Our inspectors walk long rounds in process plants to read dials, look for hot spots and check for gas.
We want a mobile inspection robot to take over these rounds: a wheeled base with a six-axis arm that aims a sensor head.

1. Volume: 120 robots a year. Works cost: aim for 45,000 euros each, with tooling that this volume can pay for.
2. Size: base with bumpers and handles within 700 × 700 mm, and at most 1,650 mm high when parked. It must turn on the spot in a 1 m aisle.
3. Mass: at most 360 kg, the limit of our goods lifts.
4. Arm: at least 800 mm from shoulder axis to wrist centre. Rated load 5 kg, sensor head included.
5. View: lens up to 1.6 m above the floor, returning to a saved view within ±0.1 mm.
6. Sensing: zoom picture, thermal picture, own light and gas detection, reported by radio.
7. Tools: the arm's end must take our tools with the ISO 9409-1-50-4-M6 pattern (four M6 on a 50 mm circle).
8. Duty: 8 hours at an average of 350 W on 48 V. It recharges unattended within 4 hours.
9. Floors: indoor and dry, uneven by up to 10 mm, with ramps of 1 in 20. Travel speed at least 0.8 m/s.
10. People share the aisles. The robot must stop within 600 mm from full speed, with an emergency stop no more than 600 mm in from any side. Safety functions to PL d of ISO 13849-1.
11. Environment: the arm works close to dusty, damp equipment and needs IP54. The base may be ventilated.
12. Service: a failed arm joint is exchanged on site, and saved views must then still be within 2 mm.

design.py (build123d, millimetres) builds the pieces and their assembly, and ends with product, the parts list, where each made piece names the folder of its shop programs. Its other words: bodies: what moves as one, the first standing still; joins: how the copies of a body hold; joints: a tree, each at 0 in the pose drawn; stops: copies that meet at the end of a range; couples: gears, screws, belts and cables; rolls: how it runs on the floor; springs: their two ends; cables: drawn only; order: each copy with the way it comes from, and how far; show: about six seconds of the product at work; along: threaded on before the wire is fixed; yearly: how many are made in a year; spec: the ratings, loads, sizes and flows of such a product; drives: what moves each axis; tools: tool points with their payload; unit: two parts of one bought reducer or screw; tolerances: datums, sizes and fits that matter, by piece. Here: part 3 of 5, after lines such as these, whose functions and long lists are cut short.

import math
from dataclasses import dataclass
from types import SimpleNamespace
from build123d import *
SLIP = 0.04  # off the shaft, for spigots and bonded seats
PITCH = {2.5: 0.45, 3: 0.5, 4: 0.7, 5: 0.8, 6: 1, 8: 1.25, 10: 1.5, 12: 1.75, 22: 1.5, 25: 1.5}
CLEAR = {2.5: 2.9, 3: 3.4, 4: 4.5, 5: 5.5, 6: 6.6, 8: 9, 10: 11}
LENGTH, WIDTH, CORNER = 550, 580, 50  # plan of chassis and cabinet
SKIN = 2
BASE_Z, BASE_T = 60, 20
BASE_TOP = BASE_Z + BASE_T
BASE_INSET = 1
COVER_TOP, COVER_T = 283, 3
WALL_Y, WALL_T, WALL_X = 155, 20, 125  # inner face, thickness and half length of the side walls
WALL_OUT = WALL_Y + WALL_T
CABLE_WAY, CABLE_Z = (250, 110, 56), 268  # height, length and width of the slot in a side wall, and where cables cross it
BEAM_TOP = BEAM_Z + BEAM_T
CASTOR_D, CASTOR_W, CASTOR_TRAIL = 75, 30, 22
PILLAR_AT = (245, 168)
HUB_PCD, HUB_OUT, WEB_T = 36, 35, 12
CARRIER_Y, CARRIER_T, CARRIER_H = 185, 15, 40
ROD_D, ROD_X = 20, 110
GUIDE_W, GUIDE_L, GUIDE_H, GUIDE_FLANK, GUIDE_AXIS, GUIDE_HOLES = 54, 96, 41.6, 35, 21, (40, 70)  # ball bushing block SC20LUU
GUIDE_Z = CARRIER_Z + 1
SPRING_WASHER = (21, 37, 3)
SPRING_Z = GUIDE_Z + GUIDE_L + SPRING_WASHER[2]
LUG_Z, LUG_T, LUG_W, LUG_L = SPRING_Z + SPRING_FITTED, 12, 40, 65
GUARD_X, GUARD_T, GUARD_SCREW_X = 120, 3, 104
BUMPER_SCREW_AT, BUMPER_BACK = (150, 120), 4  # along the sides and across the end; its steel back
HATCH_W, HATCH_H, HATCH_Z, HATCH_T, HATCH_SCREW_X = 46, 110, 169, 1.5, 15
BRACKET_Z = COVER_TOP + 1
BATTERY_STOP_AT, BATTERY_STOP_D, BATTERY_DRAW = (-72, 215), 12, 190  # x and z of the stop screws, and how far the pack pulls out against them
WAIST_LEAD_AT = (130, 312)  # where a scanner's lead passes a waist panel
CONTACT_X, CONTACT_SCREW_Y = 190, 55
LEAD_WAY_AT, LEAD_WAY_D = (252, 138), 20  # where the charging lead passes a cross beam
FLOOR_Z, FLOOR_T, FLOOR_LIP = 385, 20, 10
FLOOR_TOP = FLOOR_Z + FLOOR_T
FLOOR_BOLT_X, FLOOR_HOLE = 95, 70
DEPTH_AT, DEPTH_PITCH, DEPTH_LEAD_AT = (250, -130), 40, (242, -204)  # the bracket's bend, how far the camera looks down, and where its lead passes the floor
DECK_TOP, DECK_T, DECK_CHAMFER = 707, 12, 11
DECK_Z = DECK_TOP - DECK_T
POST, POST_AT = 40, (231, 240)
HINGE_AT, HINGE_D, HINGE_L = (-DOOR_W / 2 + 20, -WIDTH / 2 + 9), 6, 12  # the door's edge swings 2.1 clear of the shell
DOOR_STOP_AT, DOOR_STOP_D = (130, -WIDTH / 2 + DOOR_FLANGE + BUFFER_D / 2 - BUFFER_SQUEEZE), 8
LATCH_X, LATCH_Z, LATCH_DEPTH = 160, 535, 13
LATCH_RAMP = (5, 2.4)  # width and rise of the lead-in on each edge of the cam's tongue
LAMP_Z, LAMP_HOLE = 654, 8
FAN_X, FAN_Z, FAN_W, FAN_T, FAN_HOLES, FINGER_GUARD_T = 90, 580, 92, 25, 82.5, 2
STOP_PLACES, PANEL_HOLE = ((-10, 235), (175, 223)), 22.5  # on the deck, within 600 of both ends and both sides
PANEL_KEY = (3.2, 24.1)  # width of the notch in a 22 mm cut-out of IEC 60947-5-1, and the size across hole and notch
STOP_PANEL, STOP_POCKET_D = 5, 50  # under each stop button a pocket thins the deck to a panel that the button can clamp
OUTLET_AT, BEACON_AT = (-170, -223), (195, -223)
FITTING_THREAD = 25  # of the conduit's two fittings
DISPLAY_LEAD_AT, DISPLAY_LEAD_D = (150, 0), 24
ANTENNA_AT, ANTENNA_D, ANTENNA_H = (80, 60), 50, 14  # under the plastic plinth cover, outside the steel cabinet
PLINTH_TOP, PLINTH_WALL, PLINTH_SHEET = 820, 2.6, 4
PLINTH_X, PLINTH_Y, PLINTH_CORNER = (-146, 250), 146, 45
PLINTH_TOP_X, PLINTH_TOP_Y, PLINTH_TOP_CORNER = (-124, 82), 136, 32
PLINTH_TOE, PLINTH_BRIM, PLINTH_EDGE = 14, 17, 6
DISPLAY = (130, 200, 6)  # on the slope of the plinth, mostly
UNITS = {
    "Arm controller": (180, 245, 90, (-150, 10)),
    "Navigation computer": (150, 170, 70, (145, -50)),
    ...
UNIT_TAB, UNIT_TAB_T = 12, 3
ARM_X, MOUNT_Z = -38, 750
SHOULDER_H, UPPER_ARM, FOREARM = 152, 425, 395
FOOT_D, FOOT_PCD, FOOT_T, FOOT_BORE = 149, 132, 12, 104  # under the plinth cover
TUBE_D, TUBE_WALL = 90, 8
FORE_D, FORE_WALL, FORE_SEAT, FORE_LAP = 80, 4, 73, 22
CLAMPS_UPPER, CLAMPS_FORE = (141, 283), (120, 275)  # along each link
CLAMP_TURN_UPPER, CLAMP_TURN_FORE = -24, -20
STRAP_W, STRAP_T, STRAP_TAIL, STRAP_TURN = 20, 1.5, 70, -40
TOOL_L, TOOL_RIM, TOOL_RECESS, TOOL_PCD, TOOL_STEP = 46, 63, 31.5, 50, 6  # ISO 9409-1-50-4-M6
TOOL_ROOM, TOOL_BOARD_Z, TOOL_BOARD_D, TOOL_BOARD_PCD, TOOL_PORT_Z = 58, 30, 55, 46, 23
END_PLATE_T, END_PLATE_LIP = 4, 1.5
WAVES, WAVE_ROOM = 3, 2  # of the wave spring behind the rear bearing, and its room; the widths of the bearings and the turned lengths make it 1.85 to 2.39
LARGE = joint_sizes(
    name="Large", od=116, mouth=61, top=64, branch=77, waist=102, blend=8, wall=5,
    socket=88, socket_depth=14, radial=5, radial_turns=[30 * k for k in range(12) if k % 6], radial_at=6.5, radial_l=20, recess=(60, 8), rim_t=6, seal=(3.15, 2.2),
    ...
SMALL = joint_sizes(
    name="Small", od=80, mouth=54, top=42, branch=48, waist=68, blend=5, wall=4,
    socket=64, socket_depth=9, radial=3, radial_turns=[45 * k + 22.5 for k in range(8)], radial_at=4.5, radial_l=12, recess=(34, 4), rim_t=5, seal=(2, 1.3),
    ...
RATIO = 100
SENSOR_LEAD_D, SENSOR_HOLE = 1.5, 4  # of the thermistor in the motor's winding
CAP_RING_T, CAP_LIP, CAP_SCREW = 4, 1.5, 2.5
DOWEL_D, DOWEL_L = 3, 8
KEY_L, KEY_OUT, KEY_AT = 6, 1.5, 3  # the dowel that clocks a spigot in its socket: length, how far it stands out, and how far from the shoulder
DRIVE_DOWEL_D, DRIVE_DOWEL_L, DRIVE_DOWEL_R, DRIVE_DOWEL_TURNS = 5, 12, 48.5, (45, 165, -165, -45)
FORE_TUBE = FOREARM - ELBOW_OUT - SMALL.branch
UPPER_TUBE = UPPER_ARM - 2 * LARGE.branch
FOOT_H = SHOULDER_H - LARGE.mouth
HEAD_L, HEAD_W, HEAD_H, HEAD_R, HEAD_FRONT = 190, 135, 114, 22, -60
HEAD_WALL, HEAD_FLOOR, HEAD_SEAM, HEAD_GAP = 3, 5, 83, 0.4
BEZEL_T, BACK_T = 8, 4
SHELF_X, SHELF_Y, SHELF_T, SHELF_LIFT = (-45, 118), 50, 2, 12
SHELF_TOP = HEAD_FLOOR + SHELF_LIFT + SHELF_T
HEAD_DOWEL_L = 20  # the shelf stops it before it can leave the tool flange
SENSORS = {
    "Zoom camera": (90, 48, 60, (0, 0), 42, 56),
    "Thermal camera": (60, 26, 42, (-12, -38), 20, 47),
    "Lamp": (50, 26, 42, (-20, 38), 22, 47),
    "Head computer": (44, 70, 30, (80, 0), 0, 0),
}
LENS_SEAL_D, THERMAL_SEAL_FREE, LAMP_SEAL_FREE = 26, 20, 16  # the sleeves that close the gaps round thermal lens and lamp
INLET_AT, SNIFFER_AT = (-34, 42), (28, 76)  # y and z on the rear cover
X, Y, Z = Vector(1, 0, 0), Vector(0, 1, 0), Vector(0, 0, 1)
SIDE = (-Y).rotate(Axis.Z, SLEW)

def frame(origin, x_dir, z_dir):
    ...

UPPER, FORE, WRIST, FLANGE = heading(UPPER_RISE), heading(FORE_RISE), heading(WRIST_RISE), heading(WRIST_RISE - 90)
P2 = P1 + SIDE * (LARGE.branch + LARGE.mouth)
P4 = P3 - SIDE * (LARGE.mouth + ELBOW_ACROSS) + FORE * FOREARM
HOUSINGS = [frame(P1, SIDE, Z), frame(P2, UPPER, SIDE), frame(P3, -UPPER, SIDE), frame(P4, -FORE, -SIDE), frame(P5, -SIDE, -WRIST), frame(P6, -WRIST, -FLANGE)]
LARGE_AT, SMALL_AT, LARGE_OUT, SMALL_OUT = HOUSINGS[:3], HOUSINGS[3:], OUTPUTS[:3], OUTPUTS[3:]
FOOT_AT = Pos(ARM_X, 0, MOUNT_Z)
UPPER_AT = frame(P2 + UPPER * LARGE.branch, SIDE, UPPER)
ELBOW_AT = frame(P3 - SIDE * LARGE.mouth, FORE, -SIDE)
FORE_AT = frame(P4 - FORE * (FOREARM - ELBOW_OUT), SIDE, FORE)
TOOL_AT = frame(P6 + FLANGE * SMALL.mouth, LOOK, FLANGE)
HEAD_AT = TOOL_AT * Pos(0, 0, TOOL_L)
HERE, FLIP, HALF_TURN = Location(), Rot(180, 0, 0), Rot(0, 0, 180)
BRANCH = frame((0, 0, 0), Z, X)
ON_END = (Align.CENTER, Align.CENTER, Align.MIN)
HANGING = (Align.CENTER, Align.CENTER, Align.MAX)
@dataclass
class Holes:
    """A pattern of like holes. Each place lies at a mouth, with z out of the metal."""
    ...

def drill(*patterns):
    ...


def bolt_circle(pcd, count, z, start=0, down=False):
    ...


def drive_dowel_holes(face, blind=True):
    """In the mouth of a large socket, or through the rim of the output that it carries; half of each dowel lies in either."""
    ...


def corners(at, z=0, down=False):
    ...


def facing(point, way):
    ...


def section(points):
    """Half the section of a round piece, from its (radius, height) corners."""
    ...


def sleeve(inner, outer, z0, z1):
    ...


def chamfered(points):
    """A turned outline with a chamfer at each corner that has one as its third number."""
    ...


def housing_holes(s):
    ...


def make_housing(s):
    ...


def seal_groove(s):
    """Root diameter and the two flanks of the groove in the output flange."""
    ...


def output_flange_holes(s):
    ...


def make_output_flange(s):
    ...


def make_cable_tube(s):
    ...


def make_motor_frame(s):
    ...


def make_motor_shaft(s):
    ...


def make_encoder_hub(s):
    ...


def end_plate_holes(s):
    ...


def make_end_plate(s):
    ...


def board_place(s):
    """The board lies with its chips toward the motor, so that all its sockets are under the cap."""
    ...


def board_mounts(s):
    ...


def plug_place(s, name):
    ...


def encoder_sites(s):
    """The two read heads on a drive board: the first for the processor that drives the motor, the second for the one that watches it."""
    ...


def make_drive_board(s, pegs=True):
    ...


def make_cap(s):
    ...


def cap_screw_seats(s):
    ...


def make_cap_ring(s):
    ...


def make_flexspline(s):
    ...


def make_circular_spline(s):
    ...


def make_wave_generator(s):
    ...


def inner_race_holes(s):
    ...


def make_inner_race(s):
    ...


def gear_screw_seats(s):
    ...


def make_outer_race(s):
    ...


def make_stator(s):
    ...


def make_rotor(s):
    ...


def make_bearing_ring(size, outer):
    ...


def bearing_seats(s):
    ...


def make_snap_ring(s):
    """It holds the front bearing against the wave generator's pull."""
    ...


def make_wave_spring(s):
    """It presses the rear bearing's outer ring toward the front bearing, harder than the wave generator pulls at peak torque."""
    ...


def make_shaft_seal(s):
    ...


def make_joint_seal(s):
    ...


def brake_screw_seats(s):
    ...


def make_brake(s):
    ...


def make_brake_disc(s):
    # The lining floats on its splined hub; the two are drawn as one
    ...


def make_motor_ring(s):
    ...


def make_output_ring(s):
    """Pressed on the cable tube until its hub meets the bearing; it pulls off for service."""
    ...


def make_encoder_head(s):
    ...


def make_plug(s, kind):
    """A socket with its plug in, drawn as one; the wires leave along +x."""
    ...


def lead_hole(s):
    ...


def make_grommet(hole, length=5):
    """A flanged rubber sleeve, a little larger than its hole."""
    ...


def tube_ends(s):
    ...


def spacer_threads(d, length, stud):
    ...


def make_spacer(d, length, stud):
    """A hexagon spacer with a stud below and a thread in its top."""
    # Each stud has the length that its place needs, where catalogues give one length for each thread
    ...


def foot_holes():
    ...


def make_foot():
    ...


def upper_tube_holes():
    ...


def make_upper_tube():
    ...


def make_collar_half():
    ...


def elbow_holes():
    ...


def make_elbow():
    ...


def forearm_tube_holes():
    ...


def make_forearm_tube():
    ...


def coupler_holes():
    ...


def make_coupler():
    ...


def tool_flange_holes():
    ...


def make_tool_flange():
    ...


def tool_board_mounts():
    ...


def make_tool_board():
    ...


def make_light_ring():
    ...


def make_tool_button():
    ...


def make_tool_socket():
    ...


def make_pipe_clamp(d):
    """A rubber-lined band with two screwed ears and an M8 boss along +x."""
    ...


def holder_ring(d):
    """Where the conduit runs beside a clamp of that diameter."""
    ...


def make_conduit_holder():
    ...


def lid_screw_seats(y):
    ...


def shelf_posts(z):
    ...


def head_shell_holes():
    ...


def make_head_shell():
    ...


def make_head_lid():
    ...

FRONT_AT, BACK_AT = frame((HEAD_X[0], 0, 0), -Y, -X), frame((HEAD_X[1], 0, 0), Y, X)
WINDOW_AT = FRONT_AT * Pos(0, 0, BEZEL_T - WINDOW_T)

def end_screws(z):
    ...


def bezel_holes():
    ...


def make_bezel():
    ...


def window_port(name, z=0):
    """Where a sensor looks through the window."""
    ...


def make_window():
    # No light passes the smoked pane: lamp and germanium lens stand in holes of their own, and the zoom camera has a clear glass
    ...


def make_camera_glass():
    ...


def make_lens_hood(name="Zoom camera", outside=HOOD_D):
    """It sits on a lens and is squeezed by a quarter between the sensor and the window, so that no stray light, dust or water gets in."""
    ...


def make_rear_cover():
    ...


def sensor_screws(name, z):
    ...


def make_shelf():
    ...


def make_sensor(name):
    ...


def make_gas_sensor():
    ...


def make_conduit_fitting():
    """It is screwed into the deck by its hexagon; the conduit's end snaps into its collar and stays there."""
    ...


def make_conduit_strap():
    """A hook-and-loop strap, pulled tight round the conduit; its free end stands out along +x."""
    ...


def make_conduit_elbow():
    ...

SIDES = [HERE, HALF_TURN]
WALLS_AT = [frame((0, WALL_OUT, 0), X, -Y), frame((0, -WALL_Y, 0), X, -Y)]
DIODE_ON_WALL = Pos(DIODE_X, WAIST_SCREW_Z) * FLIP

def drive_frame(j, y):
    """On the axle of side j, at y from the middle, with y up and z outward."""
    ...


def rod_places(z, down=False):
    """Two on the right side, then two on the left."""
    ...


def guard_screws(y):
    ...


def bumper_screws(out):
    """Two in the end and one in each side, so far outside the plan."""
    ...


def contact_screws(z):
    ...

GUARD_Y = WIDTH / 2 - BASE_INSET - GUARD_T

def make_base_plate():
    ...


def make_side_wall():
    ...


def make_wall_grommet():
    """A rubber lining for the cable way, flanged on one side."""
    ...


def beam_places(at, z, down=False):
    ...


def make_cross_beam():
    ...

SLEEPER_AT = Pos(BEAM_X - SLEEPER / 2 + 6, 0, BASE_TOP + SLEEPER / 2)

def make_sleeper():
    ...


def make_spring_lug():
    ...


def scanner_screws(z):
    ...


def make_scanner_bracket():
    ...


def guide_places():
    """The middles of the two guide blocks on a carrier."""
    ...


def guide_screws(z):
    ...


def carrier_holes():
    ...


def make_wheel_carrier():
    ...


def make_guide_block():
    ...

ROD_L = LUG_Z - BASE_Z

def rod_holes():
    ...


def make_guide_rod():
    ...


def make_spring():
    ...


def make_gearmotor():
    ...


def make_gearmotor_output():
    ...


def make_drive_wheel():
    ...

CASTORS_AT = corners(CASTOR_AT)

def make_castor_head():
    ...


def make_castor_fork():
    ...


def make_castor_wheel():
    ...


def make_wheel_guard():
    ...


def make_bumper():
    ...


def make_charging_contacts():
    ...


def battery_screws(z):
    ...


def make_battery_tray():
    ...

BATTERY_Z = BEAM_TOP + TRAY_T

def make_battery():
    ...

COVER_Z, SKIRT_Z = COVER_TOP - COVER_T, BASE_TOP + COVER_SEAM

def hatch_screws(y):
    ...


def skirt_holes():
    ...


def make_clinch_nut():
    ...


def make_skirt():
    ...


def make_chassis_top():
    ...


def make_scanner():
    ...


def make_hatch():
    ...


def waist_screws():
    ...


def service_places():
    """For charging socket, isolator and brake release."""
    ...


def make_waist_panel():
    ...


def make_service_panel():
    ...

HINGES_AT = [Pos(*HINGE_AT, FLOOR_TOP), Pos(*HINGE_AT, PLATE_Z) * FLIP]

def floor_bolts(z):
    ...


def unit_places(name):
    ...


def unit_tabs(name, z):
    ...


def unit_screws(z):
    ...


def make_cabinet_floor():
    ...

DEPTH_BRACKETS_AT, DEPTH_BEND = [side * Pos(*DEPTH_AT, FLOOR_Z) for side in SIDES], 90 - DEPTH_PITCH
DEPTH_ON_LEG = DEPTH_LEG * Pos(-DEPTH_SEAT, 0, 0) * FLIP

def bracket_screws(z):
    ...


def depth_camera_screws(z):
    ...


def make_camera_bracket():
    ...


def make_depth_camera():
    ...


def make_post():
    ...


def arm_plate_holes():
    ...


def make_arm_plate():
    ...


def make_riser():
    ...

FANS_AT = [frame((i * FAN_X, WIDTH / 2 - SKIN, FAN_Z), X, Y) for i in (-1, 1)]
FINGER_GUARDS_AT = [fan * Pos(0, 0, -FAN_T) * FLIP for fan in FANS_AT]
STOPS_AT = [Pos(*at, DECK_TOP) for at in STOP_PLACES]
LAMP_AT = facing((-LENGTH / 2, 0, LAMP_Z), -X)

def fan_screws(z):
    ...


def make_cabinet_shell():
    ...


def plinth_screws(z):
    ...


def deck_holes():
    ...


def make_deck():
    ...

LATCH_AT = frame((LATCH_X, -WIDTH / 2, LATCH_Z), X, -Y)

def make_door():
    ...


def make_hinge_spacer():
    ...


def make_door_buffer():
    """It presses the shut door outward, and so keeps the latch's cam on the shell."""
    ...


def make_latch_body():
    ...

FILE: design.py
def make_latch_handle():
    with BuildPart() as handle:
        with BuildSketch(Plane.XY.offset(4.1)):
            with Locations((0, -24)):
                SlotOverall(68, 18, rotation=90)
        extrude(amount=9)
        chamfer(handle.edges().group_by(Axis.Z)[-1], 2)
        with Locations((0, 0, 4.1)):
            Cylinder(5, LATCH_DEPTH + 4.1, align=HANGING)
        with Locations((0, 0, -LATCH_DEPTH)):
            Box(7, 7, 3, align=HANGING)
        drill(latch_spindle())
    return handle.part


def latch_spindle():
    return Holes([Pos(0, 0, -LATCH_DEPTH - 3) * FLIP], 4, 10, "tap")


WASHER_T = 0.8


def make_washer(bore, outside, thickness):
    with BuildPart() as washer:
        revolve(section(sleeve(bore, outside, 0, thickness)), Axis.Z)
    return washer.part


def make_latch_cam():
    with BuildPart() as cam:
        with BuildSketch(Plane.XZ):
            Polygon((-8, -LATCH_DEPTH), (-8, -LATCH_DEPTH - 3), (18, -LATCH_DEPTH - 3), (30, -SKIN - 3), (50, -SKIN - 3), (50, -SKIN), (29, -SKIN), (17, -LATCH_DEPTH), align=None)
        extrude(amount=8, both=True)
        with BuildSketch(Plane.YZ):  # the ramps draw the door in against its buffer
            with Locations((0, -SKIN)):
                Polygon((-8, 0), (-8, -LATCH_RAMP[1]), (LATCH_RAMP[0] - 8, 0), align=None)
            mirror(about=Plane.YZ)
        extrude(amount=50, mode=Mode.SUBTRACT)
        Box(7.1, 7.1, 4 * LATCH_DEPTH, mode=Mode.SUBTRACT)
    return cam.part


def plinth_section(z, x, y, corner, wall):
    with BuildSketch(Plane.XY.offset(z), mode=Mode.PRIVATE) as outline:
        with Locations((sum(x) / 2, 0)):
            RectangleRounded(x[1] - x[0] - 2 * wall, 2 * (y - wall), corner - wall)
    return outline.sketch


SLOPE_FOOT, SLOPE_HEAD = Vector(PLINTH_X[1], 0, DECK_TOP + PLINTH_TOE), Vector(PLINTH_TOP_X[1], 0, PLINTH_TOP)
SLOPE = frame((SLOPE_FOOT + SLOPE_HEAD) / 2, SLOPE_FOOT - SLOPE_HEAD, (SLOPE_FOOT - SLOPE_HEAD).cross(Y))


def plinth_hump(wall=0):
    """A drafted box with one long slope toward the rear."""
    lean = PLINTH_TOP_X[0] - PLINTH_X[0]
    with BuildPart() as hump:
        loft([plinth_section(DECK_TOP, PLINTH_X, PLINTH_Y, PLINTH_CORNER, wall),
              plinth_section(PLINTH_TOP - wall, (PLINTH_TOP_X[0], PLINTH_X[1] - lean), PLINTH_TOP_Y, PLINTH_TOP_CORNER, wall)], ruled=True)
        split(bisect_by=Plane(SLOPE).offset(-wall), keep=Keep.BOTTOM)
        tops = [f for f in hump.faces().filter_by(GeomType.PLANE) if f.normal_at().Z > 0.5]
        fillet([e for f in tops for e in f.edges()], PLINTH_EDGE - wall)
    return hump.part


def plinth_brim():
    return plinth_section(DECK_TOP, PLINTH_X, PLINTH_Y, PLINTH_CORNER, -PLINTH_BRIM)


def plinth_holes():
    return dict(screw=Holes(plinth_screws(DECK_TOP + PLINTH_WALL), CLEAR[4], PLINTH_WALL), lead=Holes([SLOPE], 12, PLINTH_WALL))


def make_plinth():
    with BuildPart() as plinth:
        add(plinth_hump())
        extrude(plinth_brim(), PLINTH_WALL)
        add(plinth_hump(PLINTH_WALL), mode=Mode.SUBTRACT)
        drill(Holes([Pos(ARM_X, 0, PLINTH_TOP)], LARGE.od + 2, 2 * PLINTH_WALL), *plinth_holes().values())
    return plinth.part


def make_display():
    with BuildPart() as display:
        with BuildSketch():
            RectangleRounded(*DISPLAY[:2], 8)
        extrude(amount=DISPLAY[2])
        chamfer(display.edges().group_by(Axis.Z)[-1], 1.5)
    return display.part


def make_antenna():
    with BuildPart() as antenna:
        Cylinder(ANTENNA_D / 2, ANTENNA_H, align=ON_END)
        fillet(antenna.edges().sort_by(Axis.Z)[-1], 4)
    return antenna.part


def make_beacon():
    with BuildPart() as beacon:
        with BuildSketch(Plane.XZ):
            with BuildLine():
                Polyline((0, 17), (0, -24), (11, -24), (11, 0), (18, 0), (18, 3), (14, 3))
                RadiusArc((14, 3), (0, 17), -14)
            make_face()
        revolve(axis=Axis.Z)
    return beacon.part


def make_unit(name):
    length, width, height, *_ = UNITS[name]
    with BuildPart() as unit:
        with BuildSketch():
            RectangleRounded(length, width, 3)
        extrude(amount=height)
        Box(length - 10, width + 2 * UNIT_TAB, UNIT_TAB_T, align=ON_END)
        with Locations((0, 0, height)):
            Box(length - 10, 24, 8, align=ON_END)  # row of keyed sockets
        drill(Holes(unit_tabs(name, UNIT_TAB_T), CLEAR[5], UNIT_TAB_T))
    return unit.part


def fan_holes():
    return Holes(fan_screws(0), 4, FAN_T, "tap")


def make_fan():
    with BuildPart() as fan:
        with BuildSketch():
            RectangleRounded(FAN_W, FAN_W, 5)
            Circle(FAN_W / 2 - 2, mode=Mode.SUBTRACT)
            Circle(18)
            with PolarLocations(FAN_W / 4 + 4, 7):
                Rectangle(FAN_W / 2 - 11, 5)
        extrude(amount=-FAN_T)
        drill(fan_holes())
    return fan.part


def make_finger_guard():
    with BuildPart() as guard:
        with BuildSketch():
            for r in range(FAN_W // 2, 0, -8):
                Circle(r)
                Circle(r - 2, mode=Mode.SUBTRACT)
            for turn in (-45, 45):
                SlotCenterToCenter(FAN_HOLES * math.sqrt(2), 2, rotation=turn)
            with Locations(*fan_screws(0)):
                Circle(4.5)
        extrude(amount=FINGER_GUARD_T)
        drill(Holes(fan_screws(FINGER_GUARD_T), CLEAR[4], FINGER_GUARD_T))
    return guard.part


SWITCH_DEPTH, SWITCH_THREAD, SWITCH_LUG = 45, 12, 1  # behind the panel's face; with its nut a switch clamps a panel of 1 to 6


def switch_body(*head):
    """A 22 mm switch, from the outline of its head."""
    with BuildPart() as body:
        revolve(section([(0, -SWITCH_DEPTH), (10, -SWITCH_DEPTH), (10, -SWITCH_THREAD), (11, -SWITCH_THREAD), (11, 0), *head]), Axis.Z)
        with Locations((0, 10, 0)):
            Box(PANEL_KEY[0] - 0.4, PANEL_KEY[1] - PANEL_HOLE / 2 - 10.3, SWITCH_LUG, align=(Align.CENTER, Align.MIN, Align.MAX))
    return body.part


def make_stop_button():
    return switch_body((15, 0), (15, 10), (9, 12), (9, 18), (20, 19), (20, 25), (14, 29), (0, 30))


def make_isolator():
    with BuildPart() as switch:
        add(switch_body((24, 0), (24, 5), (0, 5)))
        Box(10, 42, 22, align=ON_END)
    return switch.part


def make_brake_release():
    return switch_body((15, 0), (15, 12), (12, 12), (12, 9), (0, 9))


def make_charging_socket():
    return switch_body((15, 0), (15, 3), (11, 3), (11, 12), (8, 12), (8, -6), (0, -6))


PANEL_NUTS, PANEL_NUT_T = {16: 22, 22: 27, 25: 30}, 5  # across flats, by thread


def make_panel_nut(d):
    with BuildPart() as nut:
        with BuildSketch():
            RegularPolygon(PANEL_NUTS[d] / 2, 6, major_radius=False)
            Circle(d / 2, mode=Mode.SUBTRACT)
        extrude(amount=-PANEL_NUT_T)
    return nut.part


def make_status_lamp():
    with BuildPart() as lamp:
        r = LAMP_HOLE / 2 - 0.05
        revolve(section([(0, -14), (r - 0.5, -14), (r + 0.35, -SKIN - 0.1), (r, -SKIN - 0.1), (r, 0), (5.5, 0), (4.5, 1.5), (0, 2.5)]), Axis.Z)
    return lamp.part


# ================================================================ screws and pins
HEADS = {  # head diameter, height and key size by thread
    "ISO4762": {2.5: (4.5, 2.5, 2), 3: (5.5, 3, 2.5), 4: (7, 4, 3), 5: (8.5, 5, 4), 6: (10, 6, 5), 8: (13, 8, 6), 10: (16, 10, 8), 12: (18, 12, 10)},
    "ISO7380": {2.5: (4.7, 1.5, 1.5), 3: (5.7, 1.65, 2), 4: (7.6, 2.2, 2.5), 5: (9.5, 2.75, 3), 6: (10.5, 3.3, 4), 8: (14, 4.4, 5)},
    "ISO10642": {3: (6.72, 1.86, 2), 4: (8.96, 2.48, 2.5), 5: (11.2, 3.1, 3)},
}
# Every screw and spacer goes in with medium thread locker, but for the cap and plinth screws: it cracks ABS, so they have a dry nylon patch
SCREWS = {
    **{f"{s.name} {name} screw": size for s in (LARGE, SMALL) for name, size in {
        "gear": ("ISO4762", s.gear_screw, s.gear_l), "flange": ("ISO4762", s.gear_screw, s.spline_l), "brake": ("ISO4762", s.small_screw, s.brake_l),
        "board": ("ISO4762", s.small_screw, 6), "socket": ("ISO10642", s.radial, s.radial_l), "cap": ("ISO7380", CAP_SCREW, 8)}.items()},
    "Forearm screw": ("ISO10642", 4, 10), "Foot bolt": ("ISO4762", 8, 80), "Tool board screw": ("ISO4762", 3, 6),
    "Head bolt": ("ISO4762", 6, 12), "Head end screw": ("ISO10642", 3, 12), "Lid screw": ("ISO4762", 4, 8), "Shelf screw": ("ISO7380", 4, 8), "Sensor screw": ("ISO7380", 3, 6),
    "Gearmotor screw": ("ISO4762", 6, 25), "Wheel screw": ("ISO4762", 6, 20), "Guard screw": ("ISO10642", 4, 12), "Contact screw": ("ISO4762", 5, 16),
    "Battery screw": ("ISO4762", 8, 20), "Cover screw": ("ISO7380", 6, 12), "Scanner screw": ("ISO10642", 5, 12), "Hatch screw": ("ISO7380", 4, 6), "Waist screw": ("ISO7380", 5, 10),
    "Floor bolt": ("ISO4762", 10, 35), "Unit screw": ("ISO4762", 5, 10), "Fan screw": ("ISO7380", 4, 10), "Deck screw": ("ISO4762", 6, 20), "Plinth screw": ("ISO7380", 4, 10),
    "Latch screw": ("ISO7380", 4, 8), "Bumper screw": ("ISO7380", 4, 10), "Guide screw": ("ISO4762", 5, 45), "Rod screw": ("ISO7380", 8, 30),
    "Battery stop": ("ISO4762", BATTERY_STOP_D, 30), "Post bolt": ("ISO4762", 10, 30), "Diode screw": ("ISO4762", 5, 10), "Bracket screw": ("ISO7380", 5, 10), "Depth camera screw": ("ISO7380", 3, 6),
}


def make_screw(name):
    standard, d, length = SCREWS[name]
    head, height, key = HEADS[standard][d]
    r, tip = d / 2, 0.12 * d
    top = {"ISO4762": [(r, 0), (head / 2, 0), (head / 2, 0.9 * height), (0.45 * head, height), (0, height)],
           "ISO7380": [(r, 0), (head / 2, 0), (head / 2, 0.15 * height), (0.45 * head, 0.4 * height), (0.22 * head, height), (0, height)],
           "ISO10642": [(r, -height), (head / 2, 0), (0, 0)]}[standard]
    with BuildPart() as screw:
        revolve(section([(0, -length), (r - tip, -length), (r, tip - length), *top]), Axis.Z)
        with BuildSketch(Plane.XY.offset(top[-1][1])):
            RegularPolygon(key / 2, 6, major_radius=False)
        extrude(amount=-0.55 * height, mode=Mode.SUBTRACT)
    return screw.part


def make_dowel(d, length):
    with BuildPart() as pin:
        revolve(section(chamfered([(0, 0), (d / 2, 0, d / 10), (d / 2, length, d / 10), (0, length)])), Axis.Z)
    return pin.part


def make_shoulder_screw(d, length):
    thread, stub, head, height, key = 5, 9.5, 10, 4.5, 3  # ISO 7379, 6 mm: thread and its length, head diameter and height, key
    with BuildPart() as screw:
        r, top = (d - SLIP) / 2, length + height
        revolve(section(chamfered([(0, -stub), (thread / 2, -stub, thread / 12), (thread / 2, 0), (r, 0), (r, length), (head / 2, length), (head / 2, top, head / 24), (0, top)])), Axis.Z)
        with BuildSketch(Plane.XY.offset(top)):
            RegularPolygon(key / 2, 6, major_radius=False)
        extrude(amount=-0.55 * height, mode=Mode.SUBTRACT)
    return screw.part


def threads(*patterns):
    """The tapped holes of a bought piece."""
    return [{"male": False, "d": h.d, "pitch": h.pitch, "from": list(p.position), "to": list((p * Pos(0, 0, -h.depth)).position)} for h in patterns for p in h.places]

def stud(d, z0, z1, pitch=0):
    return [{"male": True, "d": d, "pitch": pitch or PITCH[d], "from": [0, 0, z0], "to": [0, 0, z1]}]


def on(frames, piece, places=(HERE,)):
    return [f * p * piece for f in frames for p in places]


def sunk(holes):
    """Where the heads of the screws in these holes bear."""
    return [p * Pos(0, 0, -holes.counterbore[1] if holes.counterbore else 0) for p in holes.places]


def pinned(holes, depth):
    """Where the dowels in these holes start, so far under the mouth."""
    return [p * Pos(0, 0, -depth) for p in holes.places]


UPPER_CLAMPS_AT = [frame(P2 + UPPER * along, UPPER.cross(SIDE).rotate(Axis((0, 0, 0), UPPER), CLAMP_TURN_UPPER), UPPER) for along in CLAMPS_UPPER]
FORE_CLAMPS_AT = [frame(P4 - FORE * (FOREARM - along), SIDE.cross(FORE).rotate(Axis((0, 0, 0), FORE), CLAMP_TURN_FORE), FORE) for along in CLAMPS_FORE]
HOLDERS_AT = [*(clamp * holder_ring(TUBE_D) for clamp in UPPER_CLAMPS_AT), *(clamp * holder_ring(FORE_D) for clamp in FORE_CLAMPS_AT)]
COLLARS_AT = [UPPER_AT * end * Rot(0, 0, turn) for end in (HERE, Pos(0, 0, UPPER_TUBE) * FLIP) for turn in (90, -90)]
COUPLER_AT = FORE_AT * Pos(0, 0, FORE_TUBE)
TOOL_BOARD_AT = TOOL_AT * Pos(0, 0, TOOL_BOARD_Z) * FLIP
STRAP_AT = HOLDERS_AT[0] * Pos(0, 0, -STRAP_W - 2) * Rot(0, 0, STRAP_TURN)
LINK_KEYS_AT = [UPPER_AT * p for p in pinned(upper_tube_holes()["key"], KEY_L - KEY_OUT)] + [COUPLER_AT * p for p in pinned(coupler_holes()["key"], KEY_L - KEY_OUT)]
DRIVE_SOCKETS_AT = [FOOT_AT * Pos(0, 0, FOOT_H), HOUSINGS[0] * BRANCH * Pos(0, 0, LARGE.branch), ELBOW_AT * FLIP]  # the mouths that carry the outputs of J1 to J3
DRIVES_AT = [drive_frame(j, CARRIER_Y) for j in (1, -1)]
WAISTS_AT = [side * frame((WALL_X, 0, 0), Y, X) for side in SIDES]
SERVICE_AT = CHARGER_AT, ISOLATOR_AT, RELEASE_AT = [WAISTS_AT[0] * p for p in service_places()]
BATTERY_STOPS_AT = [facing((BATTERY_STOP_AT[0], j * WALL_OUT, BATTERY_STOP_AT[1]), Y * j) for j in (1, -1)]
DIODE_AT, DEPTH_CAMERAS_AT = WALLS_AT[1] * DIODE_ON_WALL, [bracket * DEPTH_ON_LEG for bracket in DEPTH_BRACKETS_AT]
COVER_PILLAR_L = COVER_Z - BEAM_TOP

if __name__ == "__main__":
    assembly = Compound(children=[
        HERE * make_base_plate(),  # Base plate-1
        *on(WALLS_AT, make_side_wall()),  # Side wall
        *on(SIDES, make_wall_grommet(), [WALLS_AT[0] * Pos(0, CABLE_WAY[0])]),  # Wall grommet
        *on(SIDES, make_cross_beam()),  # Cross beam
        *on(SIDES, make_sleeper(), [SLEEPER_AT]),  # Sleeper
        *on(SIDES, make_spring_lug(), [Pos(i * ROD_X, WALL_OUT, LUG_Z) for i in (-1, 1)]),  # Spring lug
        *on(SIDES, make_scanner_bracket()),  # Scanner bracket
        *on(DRIVES_AT, make_wheel_carrier()),  # Wheel carrier
        *on(DRIVES_AT, make_guide_block(), guide_places()),  # Guide block
        *on(DRIVES_AT, make_screw("Guide screw"), [guide * p for guide in guide_places() for p in guide_screws(GUIDE_FLANK)]),  # Guide screw
        *on(rod_places(BASE_Z), make_guide_rod()),  # Guide rod
        *on(rod_places(LUG_Z + LUG_T), make_screw("Rod screw")),  # Rod screw
        *on(rod_places(GUIDE_Z + GUIDE_L), make_washer(*SPRING_WASHER)),  # Spring washer
        *on(rod_places(SPRING_Z), make_spring()),  # Wheel spring
        *on(DRIVES_AT, make_gearmotor()),  # Wheel gearmotor
        *on(DRIVES_AT, make_gearmotor_output()),  # Gearmotor output
        *on(DRIVES_AT, make_screw("Gearmotor screw"), carrier_holes()["gear"].places),  # Gearmotor screw
        *on(DRIVES_AT, make_drive_wheel()),  # Drive wheel
        *on(DRIVES_AT, make_screw("Wheel screw"), bolt_circle(HUB_PCD, 4, HUB_OUT + WEB_T)),  # Wheel screw
        *on(CASTORS_AT, make_castor_head()),  # Castor head
        *on(CASTORS_AT, make_castor_fork()),  # Castor fork
        *on(CASTORS_AT, make_castor_wheel(), [facing((CASTOR_TRAIL, 0, CASTOR_D / 2), Y)]),  # Castor wheel
        *on(SIDES, make_wheel_guard(), [frame((0, GUARD_Y, BASE_Z + BASE_T / 2), X, Y)]),  # Wheel guard
        *on(SIDES, make_screw("Guard screw"), guard_screws(GUARD_Y + GUARD_T)),  # Guard screw
        *on(SIDES, make_bumper()),  # Bumper
        *on(SIDES, make_screw("Bumper screw"), bumper_screws(BUMPER_BACK - BASE_INSET)),  # Bumper screw
        *on([Pos(CONTACT_X, 0, BASE_TOP), *(side * Pos(*DEPTH_LEAD_AT, FLOOR_TOP) for side in SIDES)], make_grommet(LEAD_WAY_D, BASE_T - 1)),  # Base grommet
        HERE * make_charging_contacts(),  # Charging contacts-1
        *on(contact_screws(BASE_Z - 8), make_screw("Contact screw")),  # Contact screw
        DIODE_AT * make_unit("Charge diode"),  # Charge diode-1
        *on([DIODE_AT], make_screw("Diode screw"), unit_tabs("Charge diode", UNIT_TAB_T)),  # Diode screw
        HERE * make_battery_tray(),  # Battery tray-1
        HERE * make_battery(),  # Battery-1
        *on(battery_screws(BATTERY_Z + 4), make_screw("Battery screw")),  # Battery screw
        *on(BATTERY_STOPS_AT, make_screw("Battery stop")),  # Battery stop
        *on(SIDES, make_spacer(6, COVER_PILLAR_L, 12), beam_places(PILLAR_AT, BEAM_TOP)),  # Cover pillar
        *on(SIDES, make_skirt()),  # Skirt
        *on(SIDES, make_clinch_nut(), [p * Pos(0, 0, -SKIN) * FLIP for p in skirt_holes().places]),  # Clinch nut
        *on(SIDES, make_chassis_top()),  # Chassis top
        *on(SIDES, make_screw("Cover screw"), beam_places(PILLAR_AT, COVER_TOP)),  # Cover screw
        *on(SIDES, make_scanner()),  # Laser scanner
        *on(SIDES, make_screw("Scanner screw"), scanner_screws(BRACKET_Z)),  # Scanner screw
        *on(SIDES, make_hatch(), [frame((0, WIDTH / 2, HATCH_Z), X, Y)]),  # Seam plate
        *on(SIDES, make_screw("Hatch screw"), hatch_screws(WIDTH / 2 + HATCH_T)),  # Hatch screw
        WAISTS_AT[0] * make_service_panel(),  # Service panel-1
        WAISTS_AT[1] * make_waist_panel(),  # Waist panel-1
        *on(WAISTS_AT, make_grommet(LEAD_WAY_D), [Pos(*WAIST_LEAD_AT, SKIN)]),  # Waist grommet
        CHARGER_AT * make_charging_socket(),  # Charging socket-1
        ISOLATOR_AT * make_isolator(),  # Isolator-1
        RELEASE_AT * make_brake_release(),  # Brake release-1
        *on(WAISTS_AT, make_screw("Waist screw"), waist_screws()),  # Waist screw
        HERE * make_cabinet_floor(),  # Cabinet floor-1
        Pos(0, 0, FLOOR_TOP) * make_grommet(FLOOR_HOLE, FLOOR_T),  # Floor grommet-1
        *on(floor_bolts(FLOOR_TOP), make_screw("Floor bolt")),  # Floor bolt
        *on(DEPTH_BRACKETS_AT, make_camera_bracket()),  # Camera bracket
        *on(DEPTH_BRACKETS_AT, make_screw("Bracket screw"), bracket_screws(-SKIN)),  # Bracket screw
        *on(DEPTH_CAMERAS_AT, make_depth_camera()),  # Depth camera
        *on(DEPTH_CAMERAS_AT, make_screw("Depth camera screw"), depth_camera_screws(-SKIN)),  # Depth camera screw
        *on(corners(POST_AT, FLOOR_TOP), make_post()),  # Post
        HERE * make_arm_plate(),  # Arm plate-1
        *on(sunk(arm_plate_holes()["post"]), make_screw("Post bolt")),  # Post bolt
        *on(unit_places("Arm controller"), make_unit("Arm controller")),  # Arm controller
        *on(unit_places("Navigation computer"), make_unit("Navigation computer")),  # Navigation computer
        *on(unit_places("Wheel driver"), make_unit("Wheel driver")),  # Wheel driver
        *on(unit_places("Converter"), make_unit("Converter")),  # Converter
        *on(unit_places("Contactor"), make_unit("Contactor")),  # Contactor
        *on(unit_places("Fuse block"), make_unit("Fuse block")),  # Fuse block
        *on(unit_places("Shunt regulator"), make_unit("Shunt regulator")),  # Shunt regulator
        *on(unit_places("Safety controller"), make_unit("Safety controller")),  # Safety controller
        *on(unit_places("Router"), make_unit("Router")),  # Router
        *on(unit_places("Inrush limiter"), make_unit("Inrush limiter")),  # Inrush limiter
        *on(unit_screws(UNIT_TAB_T), make_screw("Unit screw")),  # Unit screw
        HERE * make_cabinet_shell(),  # Cabinet shell-1
        *on(FANS_AT, make_fan()),  # Fan
        *on(FINGER_GUARDS_AT, make_finger_guard()),  # Finger guard
        *on([fan * p for fan in FANS_AT for p in fan_screws(SKIN)] + [guard * p for guard in FINGER_GUARDS_AT for p in fan_screws(FINGER_GUARD_T)], make_screw("Fan screw")),  # Fan screw
        *on(STOPS_AT, make_stop_button()),  # Stop button
        *on([p * Pos(0, 0, -SKIN) for p in SERVICE_AT] + [p * Pos(0, 0, -STOP_PANEL) for p in STOPS_AT], make_panel_nut(22)),  # Panel nut
        LAMP_AT * make_status_lamp(),  # Status lamp-1
        HERE * make_door(),  # Door-1
        *on(HINGES_AT, make_shoulder_screw(HINGE_D, HINGE_L)),  # Hinge screw
        Pos(*HINGE_AT, FLOOR_TOP) * make_hinge_spacer(),  # Hinge spacer-1
        Pos(*DOOR_STOP_AT, FLOOR_TOP - 10) * make_dowel(DOOR_STOP_D, 32),  # Door stop-1
        Pos(*DOOR_STOP_AT, FLOOR_TOP) * make_door_buffer(),  # Door buffer-1
        LATCH_AT * make_latch_body(),  # Latch body-1
        LATCH_AT * make_latch_handle(),  # Latch handle-1
        LATCH_AT * make_latch_cam(),  # Latch cam-1
        LATCH_AT * latch_spindle().places[0] * make_washer(4.3, 9, WASHER_T),  # Latch washer-1
        LATCH_AT * latch_spindle().places[0] * Pos(0, 0, WASHER_T) * make_screw("Latch screw"),  # Latch screw-1
        HERE * make_deck(),  # Deck-1
        Pos(*DISPLAY_LEAD_AT, DECK_TOP) * make_grommet(DISPLAY_LEAD_D, DECK_T),  # Deck grommet-1
        Pos(*ANTENNA_AT, DECK_TOP) * make_antenna(),  # Antenna-1
        *on(sunk(deck_holes()["screw"]), make_screw("Deck screw")),  # Deck screw
        Pos(*OUTLET_AT, DECK_TOP) * make_conduit_fitting(),  # Conduit fitting-1
        Pos(*BEACON_AT, DECK_TOP) * make_beacon(),  # Beacon-1
        HERE * make_plinth(),  # Plinth cover-1
        *on(plinth_holes()["screw"].places, make_screw("Plinth screw")),  # Plinth screw
        SLOPE * make_display(),  # Display-1
        Pos(ARM_X, 0, DECK_Z) * make_riser(),  # Riser-1
        FOOT_AT * Pos(FOOT_PCD / 2, 0, -10) * make_dowel(6, 20),  # Foot dowel-1
        FOOT_AT * make_foot(),  # Foot-1
        *on([FOOT_AT], make_screw("Foot bolt"), foot_holes()["bolt"].places),  # Foot bolt
        *on(LARGE_AT, make_housing(LARGE)),  # Large housing
        *on(LARGE_AT, make_motor_frame(LARGE)),  # Large motor frame
        *on(LARGE_AT, make_dowel(DOWEL_D, DOWEL_L), [Pos(-LARGE.gear_pcd / 2, 0, LARGE.z_seat - LARGE.plate_t / 2)]),  # Large dowel
        *on(LARGE_AT, make_stator(LARGE)),  # Large stator
        *on(LARGE_AT, make_rotor(LARGE)),  # Large rotor
        *on(LARGE_AT, make_motor_shaft(LARGE)),  # Large motor shaft
        *on(LARGE_AT, make_bearing_ring(LARGE.bearing, outer=True), bearing_seats(LARGE)),  # Large bearing outer ring
        *on(LARGE_AT, make_bearing_ring(LARGE.bearing, outer=False), bearing_seats(LARGE)),  # Large bearing inner ring
        *on(LARGE_AT, make_snap_ring(LARGE)),  # Large snap ring
        *on(LARGE_AT, make_wave_spring(LARGE)),  # Large wave spring
        *on(LARGE_AT, make_shaft_seal(LARGE)),  # Large shaft seal
        *on(LARGE_AT, make_end_plate(LARGE)),  # Large end plate
        *on(LARGE_AT, make_grommet(lead_hole(LARGE)), end_plate_holes(LARGE)["lead"].places),  # Large lead grommet
        *on(LARGE_AT, make_grommet(SENSOR_HOLE), end_plate_holes(LARGE)["sensor"].places),  # Large thermistor grommet
        *on(LARGE_AT, make_spacer(LARGE.small_screw, LARGE.pillar, END_PLATE_T + 6), end_plate_holes(LARGE)["pillar"].places),  # Large pillar
        *on(LARGE_AT, make_brake(LARGE)),  # Large brake
        *on(LARGE_AT, make_brake_disc(LARGE)),  # Large brake disc
        *on(LARGE_AT, make_screw("Large brake screw"), brake_screw_seats(LARGE)),  # Large brake screw
        *on(LARGE_AT, make_encoder_hub(LARGE)),  # Large encoder hub
        *on(LARGE_AT, make_bearing_ring(LARGE.tube_bearing, outer=True), [Pos(0, 0, LARGE.z_tube_bearing)]),  # Large tube bearing outer ring
        *on(LARGE_AT, make_bearing_ring(LARGE.tube_bearing, outer=False), [Pos(0, 0, LARGE.z_tube_bearing)]),  # Large tube bearing inner ring
        *on(LARGE_AT, make_motor_ring(LARGE)),  # Large motor encoder ring
        *on(LARGE_OUT, make_output_ring(LARGE)),  # Large output encoder ring
        *on(LARGE_AT, make_encoder_head(LARGE), [board_place(LARGE) * p for p in encoder_sites(LARGE)]),  # Large encoder head
        *on(LARGE_AT, make_flexspline(LARGE)),  # Large flexspline
        *on(LARGE_AT, make_wave_generator(LARGE)),  # Large wave generator
        *on(LARGE_OUT, make_circular_spline(LARGE)),  # Large circular spline
        *on(LARGE_AT, make_outer_race(LARGE)),  # Large crossed roller outer race
        *on(LARGE_OUT, make_inner_race(LARGE)),  # Large crossed roller inner race
        *on(LARGE_AT, make_screw("Large gear screw"), gear_screw_seats(LARGE)),  # Large gear screw
        *on(LARGE_OUT, make_output_flange(LARGE)),  # Large output flange
        *on(DRIVE_SOCKETS_AT, make_dowel(DRIVE_DOWEL_D, DRIVE_DOWEL_L), pinned(drive_dowel_holes(HERE), DRIVE_DOWEL_L / 2)),  # Drive dowel
        *on(LARGE_OUT, make_joint_seal(LARGE)),  # Large joint seal
        *on(LARGE_OUT, make_cable_tube(LARGE)),  # Large cable tube
        *on(LARGE_OUT, make_grommet(LARGE.tube[1]), tube_ends(LARGE)),  # Large tube grommet
        *on(LARGE_OUT, make_screw("Large flange screw"), sunk(output_flange_holes(LARGE)["spline"])),  # Large flange screw
        *on(LARGE_AT, make_drive_board(LARGE), [board_place(LARGE)]),  # Large drive board
        *on(LARGE_AT, make_plug(LARGE, "harness"), [plug_place(LARGE, "tube"), plug_place(LARGE, "branch")]),  # Large harness plug
        *on(LARGE_AT, make_plug(LARGE, "motor"), [plug_place(LARGE, "motor")]),  # Large motor plug
        *on(LARGE_AT, make_plug(LARGE, "brake"), [plug_place(LARGE, "brake")]),  # Large brake plug
        *on(LARGE_AT, make_plug(LARGE, "thermistor"), [plug_place(LARGE, "thermistor")]),  # Large thermistor plug
        *on(LARGE_AT, make_screw("Large board screw"), [Pos(0, 0, LARGE.z_board) * p for p in board_mounts(LARGE)]),  # Large board screw
        *on(LARGE_AT, make_cap(LARGE), [Pos(0, 0, LARGE.top)]),  # Large cap
        *on(LARGE_AT, make_cap_ring(LARGE), [Pos(0, 0, LARGE.top)]),  # Large cap ring
        *on(LARGE_AT, make_screw("Large cap screw"), [Pos(0, 0, LARGE.top) * p for p in cap_screw_seats(LARGE)]),  # Large cap screw
        *on(SMALL_AT, make_housing(SMALL)),  # Small housing
        *on(SMALL_AT, make_motor_frame(SMALL)),  # Small motor frame
        *on(SMALL_AT, make_dowel(DOWEL_D, DOWEL_L), [Pos(-SMALL.gear_pcd / 2, 0, SMALL.z_seat - SMALL.plate_t / 2)]),  # Small dowel
        *on(SMALL_AT, make_stator(SMALL)),  # Small stator
        *on(SMALL_AT, make_rotor(SMALL)),  # Small rotor
        *on(SMALL_AT, make_motor_shaft(SMALL)),  # Small motor shaft
        *on(SMALL_AT, make_bearing_ring(SMALL.bearing, outer=True), bearing_seats(SMALL)),  # Small bearing outer ring
        *on(SMALL_AT, make_bearing_ring(SMALL.bearing, outer=False), bearing_seats(SMALL)),  # Small bearing inner ring
        *on(SMALL_AT, make_snap_ring(SMALL)),  # Small snap ring
        *on(SMALL_AT, make_wave_spring(SMALL)),  # Small wave spring
        *on(SMALL_AT, make_shaft_seal(SMALL)),  # Small shaft seal
        *on(SMALL_AT, make_end_plate(SMALL)),  # Small end plate
        *on(SMALL_AT, make_grommet(lead_hole(SMALL)), end_plate_holes(SMALL)["lead"].places),  # Small lead grommet
        *on(SMALL_AT, make_grommet(SENSOR_HOLE), end_plate_holes(SMALL)["sensor"].places),  # Small thermistor grommet
        *on(SMALL_AT, make_spacer(SMALL.small_screw, SMALL.pillar, END_PLATE_T + 6), end_plate_holes(SMALL)["pillar"].places),  # Small pillar
        *on(SMALL_AT, make_brake(SMALL)),  # Small brake
        *on(SMALL_AT, make_brake_disc(SMALL)),  # Small brake disc
        *on(SMALL_AT, make_screw("Small brake screw"), brake_screw_seats(SMALL)),  # Small brake screw
        *on(SMALL_AT, make_encoder_hub(SMALL)),  # Small encoder hub
        *on(SMALL_AT, make_bearing_ring(SMALL.tube_bearing, outer=True), [Pos(0, 0, SMALL.z_tube_bearing)]),  # Small tube bearing outer ring
        *on(SMALL_AT, make_bearing_ring(SMALL.tube_bearing, outer=False), [Pos(0, 0, SMALL.z_tube_bearing)]),  # Small tube bearing inner ring
        *on(SMALL_AT, make_motor_ring(SMALL)),  # Small motor encoder ring
        *on(SMALL_OUT, make_output_ring(SMALL)),  # Small output encoder ring
        *on(SMALL_AT, make_encoder_head(SMALL), [board_place(SMALL) * p for p in encoder_sites(SMALL)]),  # Small encoder head
        *on(SMALL_AT, make_flexspline(SMALL)),  # Small flexspline
        *on(SMALL_AT, make_wave_generator(SMALL)),  # Small wave generator
        *on(SMALL_OUT, make_circular_spline(SMALL)),  # Small circular spline
        *on(SMALL_AT, make_outer_race(SMALL)),  # Small crossed roller outer race
        *on(SMALL_OUT, make_inner_race(SMALL)),  # Small crossed roller inner race
        *on(SMALL_AT, make_screw("Small gear screw"), gear_screw_seats(SMALL)),  # Small gear screw
        *on(SMALL_OUT, make_output_flange(SMALL)),  # Small output flange
        *on(SMALL_OUT, make_dowel(DOWEL_D, KEY_L), pinned(output_flange_holes(SMALL)["dowel"], KEY_L - KEY_OUT)),  # Small output dowel
        *on(SMALL_OUT, make_joint_seal(SMALL)),  # Small joint seal
        *on(SMALL_OUT, make_cable_tube(SMALL)),  # Small cable tube
        *on(SMALL_OUT, make_grommet(SMALL.tube[1]), tube_ends(SMALL)),  # Small tube grommet
        *on(SMALL_OUT, make_screw("Small flange screw"), sunk(output_flange_holes(SMALL)["spline"])),  # Small flange screw
        *on(SMALL_AT, make_drive_board(SMALL), [board_place(SMALL)]),  # Small drive board
        *on(SMALL_AT, make_plug(SMALL, "harness"), [plug_place(SMALL, "tube"), plug_place(SMALL, "branch")]),  # Small harness plug
        *on(SMALL_AT, make_plug(SMALL, "motor"), [plug_place(SMALL, "motor")]),  # Small motor plug
        *on(SMALL_AT, make_plug(SMALL, "brake"), [plug_place(SMALL, "brake")]),  # Small brake plug
        *on(SMALL_AT, make_plug(SMALL, "thermistor"), [plug_place(SMALL, "thermistor")]),  # Small thermistor plug
        *on(SMALL_AT, make_screw("Small board screw"), [Pos(0, 0, SMALL.z_board) * p for p in board_mounts(SMALL)]),  # Small board screw
        *on(SMALL_AT, make_cap(SMALL), [Pos(0, 0, SMALL.top)]),  # Small cap
        *on(SMALL_AT, make_cap_ring(SMALL), [Pos(0, 0, SMALL.top)]),  # Small cap ring
        *on(SMALL_AT, make_screw("Small cap screw"), [Pos(0, 0, SMALL.top) * p for p in cap_screw_seats(SMALL)]),  # Small cap screw
        *on([FOOT_AT * p for p in foot_holes()["radial"].places] + [f * p for f in LARGE_AT for p in housing_holes(LARGE)["radial"].places] + [ELBOW_AT * p for p in elbow_holes()["radial"].places], make_screw("Large socket screw")),  # Large socket screw
        *on([f * p for f in SMALL_AT for p in housing_holes(SMALL)["radial"].places] + [TOOL_AT * p for p in tool_flange_holes()["radial"].places], make_screw("Small socket screw")),  # Small socket screw
        UPPER_AT * make_upper_tube(),  # Upper arm tube-1
        *on(COLLARS_AT, make_collar_half()),  # Collar half
        ELBOW_AT * make_elbow(),  # Elbow-1
        FORE_AT * make_forearm_tube(),  # Forearm tube-1
        COUPLER_AT * make_coupler(),  # Forearm coupler-1
        *on([FORE_AT], make_screw("Forearm screw"), forearm_tube_holes()["screw"].places),  # Forearm screw
        *on([FORE_AT], make_dowel(DOWEL_D, DOWEL_L), pinned(forearm_tube_holes()["dowel"], DOWEL_L + 0.1)),  # Forearm dowel
        *on(LINK_KEYS_AT, make_dowel(DOWEL_D, KEY_L)),  # Link dowel
        *on(UPPER_CLAMPS_AT, make_pipe_clamp(TUBE_D)),  # Upper arm clamp
        *on(FORE_CLAMPS_AT, make_pipe_clamp(FORE_D)),  # Forearm clamp
        *on(HOLDERS_AT, make_conduit_holder()),  # Conduit holder
        STRAP_AT * make_conduit_strap(),  # Conduit strap-1
        TOOL_AT * make_tool_flange(),  # Tool flange-1
        TOOL_AT * make_light_ring(),  # Light ring-1
        *on([TOOL_AT], make_tool_button(), tool_flange_holes()["port"].places[::2]),  # Teach button
        TOOL_AT * tool_flange_holes()["port"].places[1] * make_tool_socket(),  # Tool socket-1
        TOOL_BOARD_AT * make_tool_board(),  # Tool board-1
        *on([TOOL_BOARD_AT], make_screw("Tool board screw"), tool_board_mounts()),  # Tool board screw
        HEAD_AT * Pos(TOOL_PCD / 2, 0, -8) * make_dowel(6, HEAD_DOWEL_L),  # Head dowel-1
        HEAD_AT * make_head_shell(),  # Head shell-1
        *on([HEAD_AT], make_screw("Head bolt"), head_shell_holes()["flange"].places),  # Head bolt
        *on([HEAD_AT], make_spacer(4, SHELF_LIFT, HEAD_FLOOR), shelf_posts(HEAD_FLOOR)),  # Shelf post
        HEAD_AT * Pos(0, 0, SHELF_TOP - SHELF_T) * make_shelf(),  # Sensor shelf-1
        *on([HEAD_AT], make_screw("Shelf screw"), shelf_posts(SHELF_TOP)),  # Shelf screw
        HEAD_AT * make_sensor("Zoom camera"),  # Zoom camera-1
        HEAD_AT * make_sensor("Thermal camera"),  # Thermal camera-1
        HEAD_AT * make_sensor("Lamp"),  # Lamp-1
        HEAD_AT * make_sensor("Head computer"),  # Head computer-1
        *on([HEAD_AT], make_screw("Sensor screw"), [p for name in SENSORS for p in sensor_screws(name, SHELF_TOP - SHELF_T)]),  # Sensor screw
        HEAD_AT * FRONT_AT * make_bezel(),  # Bezel-1
        HEAD_AT * WINDOW_AT * make_window(),  # Window-1
        HEAD_AT * WINDOW_AT * window_port("Zoom camera") * make_camera_glass(),  # Camera glass-1
        HEAD_AT * WINDOW_AT * window_port("Zoom camera") * make_lens_hood(),  # Lens hood-1
        HEAD_AT * WINDOW_AT * window_port("Thermal camera") * make_lens_hood("Thermal camera", LENS_SEAL_D),  # Thermal camera seal-1
        HEAD_AT * WINDOW_AT * window_port("Lamp") * make_lens_hood("Lamp", LENS_SEAL_D),  # Lamp seal-1
        HEAD_AT * BACK_AT * make_rear_cover(),  # Rear cover-1
        *on([HEAD_AT], make_screw("Head end screw"), [FRONT_AT * p for p in bezel_holes().places] + [BACK_AT * p for p in end_screws(BACK_T)]),  # Head end screw
        HEAD_AT * BACK_AT * Pos(*SNIFFER_AT, BACK_T) * make_gas_sensor(),  # Gas sensor-1
        HEAD_AT * BACK_AT * Pos(*INLET_AT, BACK_T) * make_conduit_elbow(),  # Conduit elbow-1
        HEAD_AT * BACK_AT * Pos(*SNIFFER_AT) * make_panel_nut(16),  # Sensor nut-1
        HEAD_AT * BACK_AT * Pos(*INLET_AT) * make_panel_nut(FITTING_THREAD),  # Conduit nut-1
        HEAD_AT * make_head_lid(),  # Head lid-1
        *on([HEAD_AT], make_screw("Lid screw"), lid_screw_seats(HEAD_W / 2)),  # Lid screw
    ])


# ================================================================ the product
WHITE, ORANGE, BLACK, DARK = "#e9e9e2 paint", "#f2600f plastic", "#17181b paint", "#26272b plastic"
ALUMINIUM, CASTING, STEEL, SHEET = "aluminium 6061-T6", "aluminium A356", "mild steel S235", "steel DC01"


def made(name, material, finish=None):
    return {name: {"folder": name.lower().replace(" ", "_"), "material": material, **({"finish": finish} if finish else {})}}


def bought(name, what, grams, finish, material="steel", **more):
    return {name: {"bought": what, "grams": grams, "finish": finish, "material": material, **more}}


def panel_nut(name, d):
    return bought(name, f"panel nut M{d} x 1.5", 8, "zinc steel", threads=threads(Holes([HERE], d, PANEL_NUT_T, "tap", fine=1.5)))

def joint_pieces(s, size, watts, brake, sockets, grams):
    n, gear = s.name, f"high-torque strain wave reducer unit, size {size}, {RATIO}:1, hollow hat type with crossed roller bearing"
    motor, stopper = f"frameless servo motor {s.stator} x {s.stack}, 48 V {watts} W, with a 10k thermistor in its winding", f"spring-applied brake 24 V 6 W, {brake} N m"
    sealed = "sealed ball bearing {}-2RS, {} x {} x {}".format(s.tube_bearing_name, *s.tube_bearing)
    return {
        **made(f"{n} housing", CASTING, WHITE), **made(f"{n} motor frame", ALUMINIUM), **made(f"{n} motor shaft", "steel C45"), **made(f"{n} encoder hub", "aluminium 7075-T6"), **made(f"{n} end plate", ALUMINIUM),
        **made(f"{n} output flange", "aluminium 7075-T6"), **made(f"{n} cable tube", ALUMINIUM), **made(f"{n} drive board", "FR4", "green"),
        **made(f"{n} cap", "ABS", "#e9e9e2 plastic"), **made(f"{n} cap ring", "ABS", ORANGE),
        **bought(f"{n} flexspline", gear, grams[0], "steel"), **bought(f"{n} wave generator", gear, grams[1], "steel"), **bought(f"{n} circular spline", gear, grams[2], "steel"),
        **bought(f"{n} crossed roller outer race", gear, grams[3], "blackened steel"), **bought(f"{n} crossed roller inner race", gear, grams[4], "steel", threads=threads(inner_race_holes(s))),
        **bought(f"{n} stator", motor, grams[5], "copper"), **bought(f"{n} rotor", motor, grams[6], "blackened steel"),
        **bought(f"{n} brake", stopper, grams[7], "zinc steel"), **bought(f"{n} brake disc", stopper, grams[8], "blackened steel"),
        **bought(f"{n} motor encoder ring", f"magnetic encoder ring {s.ring_d} x {s.ring_bore}, 17 bit", grams[9], "blackened steel"),
        **bought(f"{n} output encoder ring", f"magnetic nonius encoder ring {s.ring_d} x {s.tube_bearing[0]}, 19 bit absolute, press-fit hub with a P6 bore", grams[9], "blackened steel"),
        **bought(f"{n} encoder head", "two-track magnetic encoder read head 3.3 V 0.2 W, SPI", 3, DARK, "plastic"),
        **bought(f"{n} shaft seal", f"radial shaft seal {s.bearing[0]} x {s.seal_od} x 4, NBR", 3, "black rubber", "rubber NBR"),
        **bought(f"{n} joint seal", f"low-friction rotary seal ring {seal_groove(s)[0]:g} x {s.seal[1] + 0.3:g}, NBR", 2, "black rubber", "rubber NBR"),
        **bought(f"{n} pillar", f"hexagon spacer M{s.small_screw} x {s.pillar}, male-female", grams[10], "brass", "brass", threads=spacer_threads(s.small_screw, s.pillar, END_PLATE_T + 6)),
        **bought(f"{n} lead grommet", f"sleeve grommet for a {lead_hole(s):g} hole", 0.2, "black rubber", "rubber NBR"), **bought(f"{n} tube grommet", f"sleeve grommet for a {s.tube[1]} hole", 0.3, "black rubber", "rubber NBR"),
        **bought(f"{n} wave spring", f"nested wave spring for a {s.bearing[1]} bearing bore, free height {s.wave[1]}, {s.wave[2]} N at {WAVE_ROOM}", grams[13], "blackened steel", "spring steel", flexible=True),
        **bought(f"{n} snap ring", f"flat wire snap ring for a {s.bearing[1]} bore", grams[11], "blackened steel", "spring steel", flexible=True),
        **bought(f"{n} tube bearing outer ring", sealed, grams[12], "steel"), **bought(f"{n} tube bearing inner ring", sealed, grams[12], "steel"),
        **bought(f"{n} harness plug", f"keyed side-entry socket and latching plug, {sockets[0]}", grams[11] + 1, DARK, "PA6"),
        **bought(f"{n} motor plug", f"keyed side-entry socket and plug, {sockets[1]}", grams[11], DARK, "PA6"),
        **bought(f"{n} brake plug", "keyed side-entry socket and plug, JST PH, 2 poles of 2 A", 0.3, "white plastic", "PA6"),
        **bought(f"{n} thermistor plug", "keyed side-entry socket and latching plug, JST GH, 2 poles of 1 A", 0.2, "white plastic", "PA6"),
        **bought(f"{n} thermistor grommet", f"sleeve grommet for a {SENSOR_HOLE} hole", 0.1, "black rubber", "rubber NBR"),
        f"{n} bearing outer ring": {"bought": f"BEARING {s.bearing_name}"}, f"{n} bearing inner ring": {"bought": f"BEARING {s.bearing_name}"},
        f"{n} dowel": {"bought": f"ISO2338 {DOWEL_D}x{DOWEL_L}"},
    }


GEARMOTOR = "brushless servo gearmotor 48 V 400 W, planetary gearbox 20:1, with brake, encoder and a second, safety-rated encoder"
CASTOR, LATCH = "swivel castor 75, M12 stem, 120 kg", "quarter-turn cabinet latch with L handle, snap-in"
PIECES = {
    **made("Base plate", STEEL, BLACK), **made("Side wall", STEEL, BLACK), **made("Cross beam", STEEL, BLACK), **made("Sleeper", STEEL, BLACK), **made("Spring lug", STEEL, BLACK),
    **made("Scanner bracket", STEEL, BLACK), **made("Wheel carrier", STEEL, "zinc steel"), **made("Wheel spring", "spring steel"), **made("Service panel", SHEET, BLACK),
    **made("Wheel guard", STEEL, BLACK), **made("Battery tray", STEEL, "zinc steel"), **made("Skirt", SHEET, WHITE), **made("Chassis top", SHEET, WHITE), **made("Seam plate", SHEET, WHITE),
    **made("Waist panel", SHEET, BLACK), **made("Cabinet floor", STEEL, WHITE), **made("Post", STEEL, WHITE), **made("Arm plate", STEEL, WHITE), **made("Cabinet shell", SHEET, WHITE),
    **made("Door", SHEET, WHITE), **made("Deck", ALUMINIUM, WHITE), **made("Plinth cover", "ABS", "#cfd0cc paint"), **made("Riser", STEEL, "blackened steel"),
    **made("Foot", ALUMINIUM, WHITE), **made("Upper arm tube", ALUMINIUM, WHITE), **made("Collar half", "ABS", "#a7a9b1 plastic"), **made("Elbow", CASTING, WHITE), **made("Forearm tube", ALUMINIUM, WHITE),
    **made("Forearm coupler", ALUMINIUM), **made("Tool flange", ALUMINIUM, "aluminium"), **made("Tool board", "FR4", "green"),
    **made("Head shell", "aluminium 6063-T6", "#c9cac0 paint"), **made("Head lid", "aluminium 6063-T6", "#c9cac0 paint"), **made("Rear cover", "aluminium 5052-H32", "#c9cac0 paint"),
    **made("Bezel", ALUMINIUM, BLACK), **made("Window", "acrylic", "#23242c plastic"), **made("Sensor shelf", "aluminium 5052-H32"), **made("Camera bracket", SHEET, BLACK),
    **joint_pieces(LARGE, 25, 600, 2.3, ("Micro-Fit 3.0, 12 poles of 7 A", "MR30, 3 poles of 15 A"), (130, 150, 190, 430, 410, 660, 185, 290, 50, 22, 5, 3, 2, 2.2)),
    **joint_pieces(SMALL, 14, 100, 0.35, ("Micro-Fit 3.0, 6 poles of 7 A", "Micro-Fit 3.0, 3 poles of 7 A"), (50, 32, 47, 125, 115, 125, 30, 52, 10, 9, 2.5, 1.3, 1, 0.6)),
    **bought("Guide rod", f"hardened and ground linear shaft {ROD_D} h6 x {ROD_L}, M8 in one end", 485, "chrome", threads=threads(rod_holes())),
    **bought("Guide block", "linear ball bushing block SC20LUU", 690, "aluminium", "aluminium"),
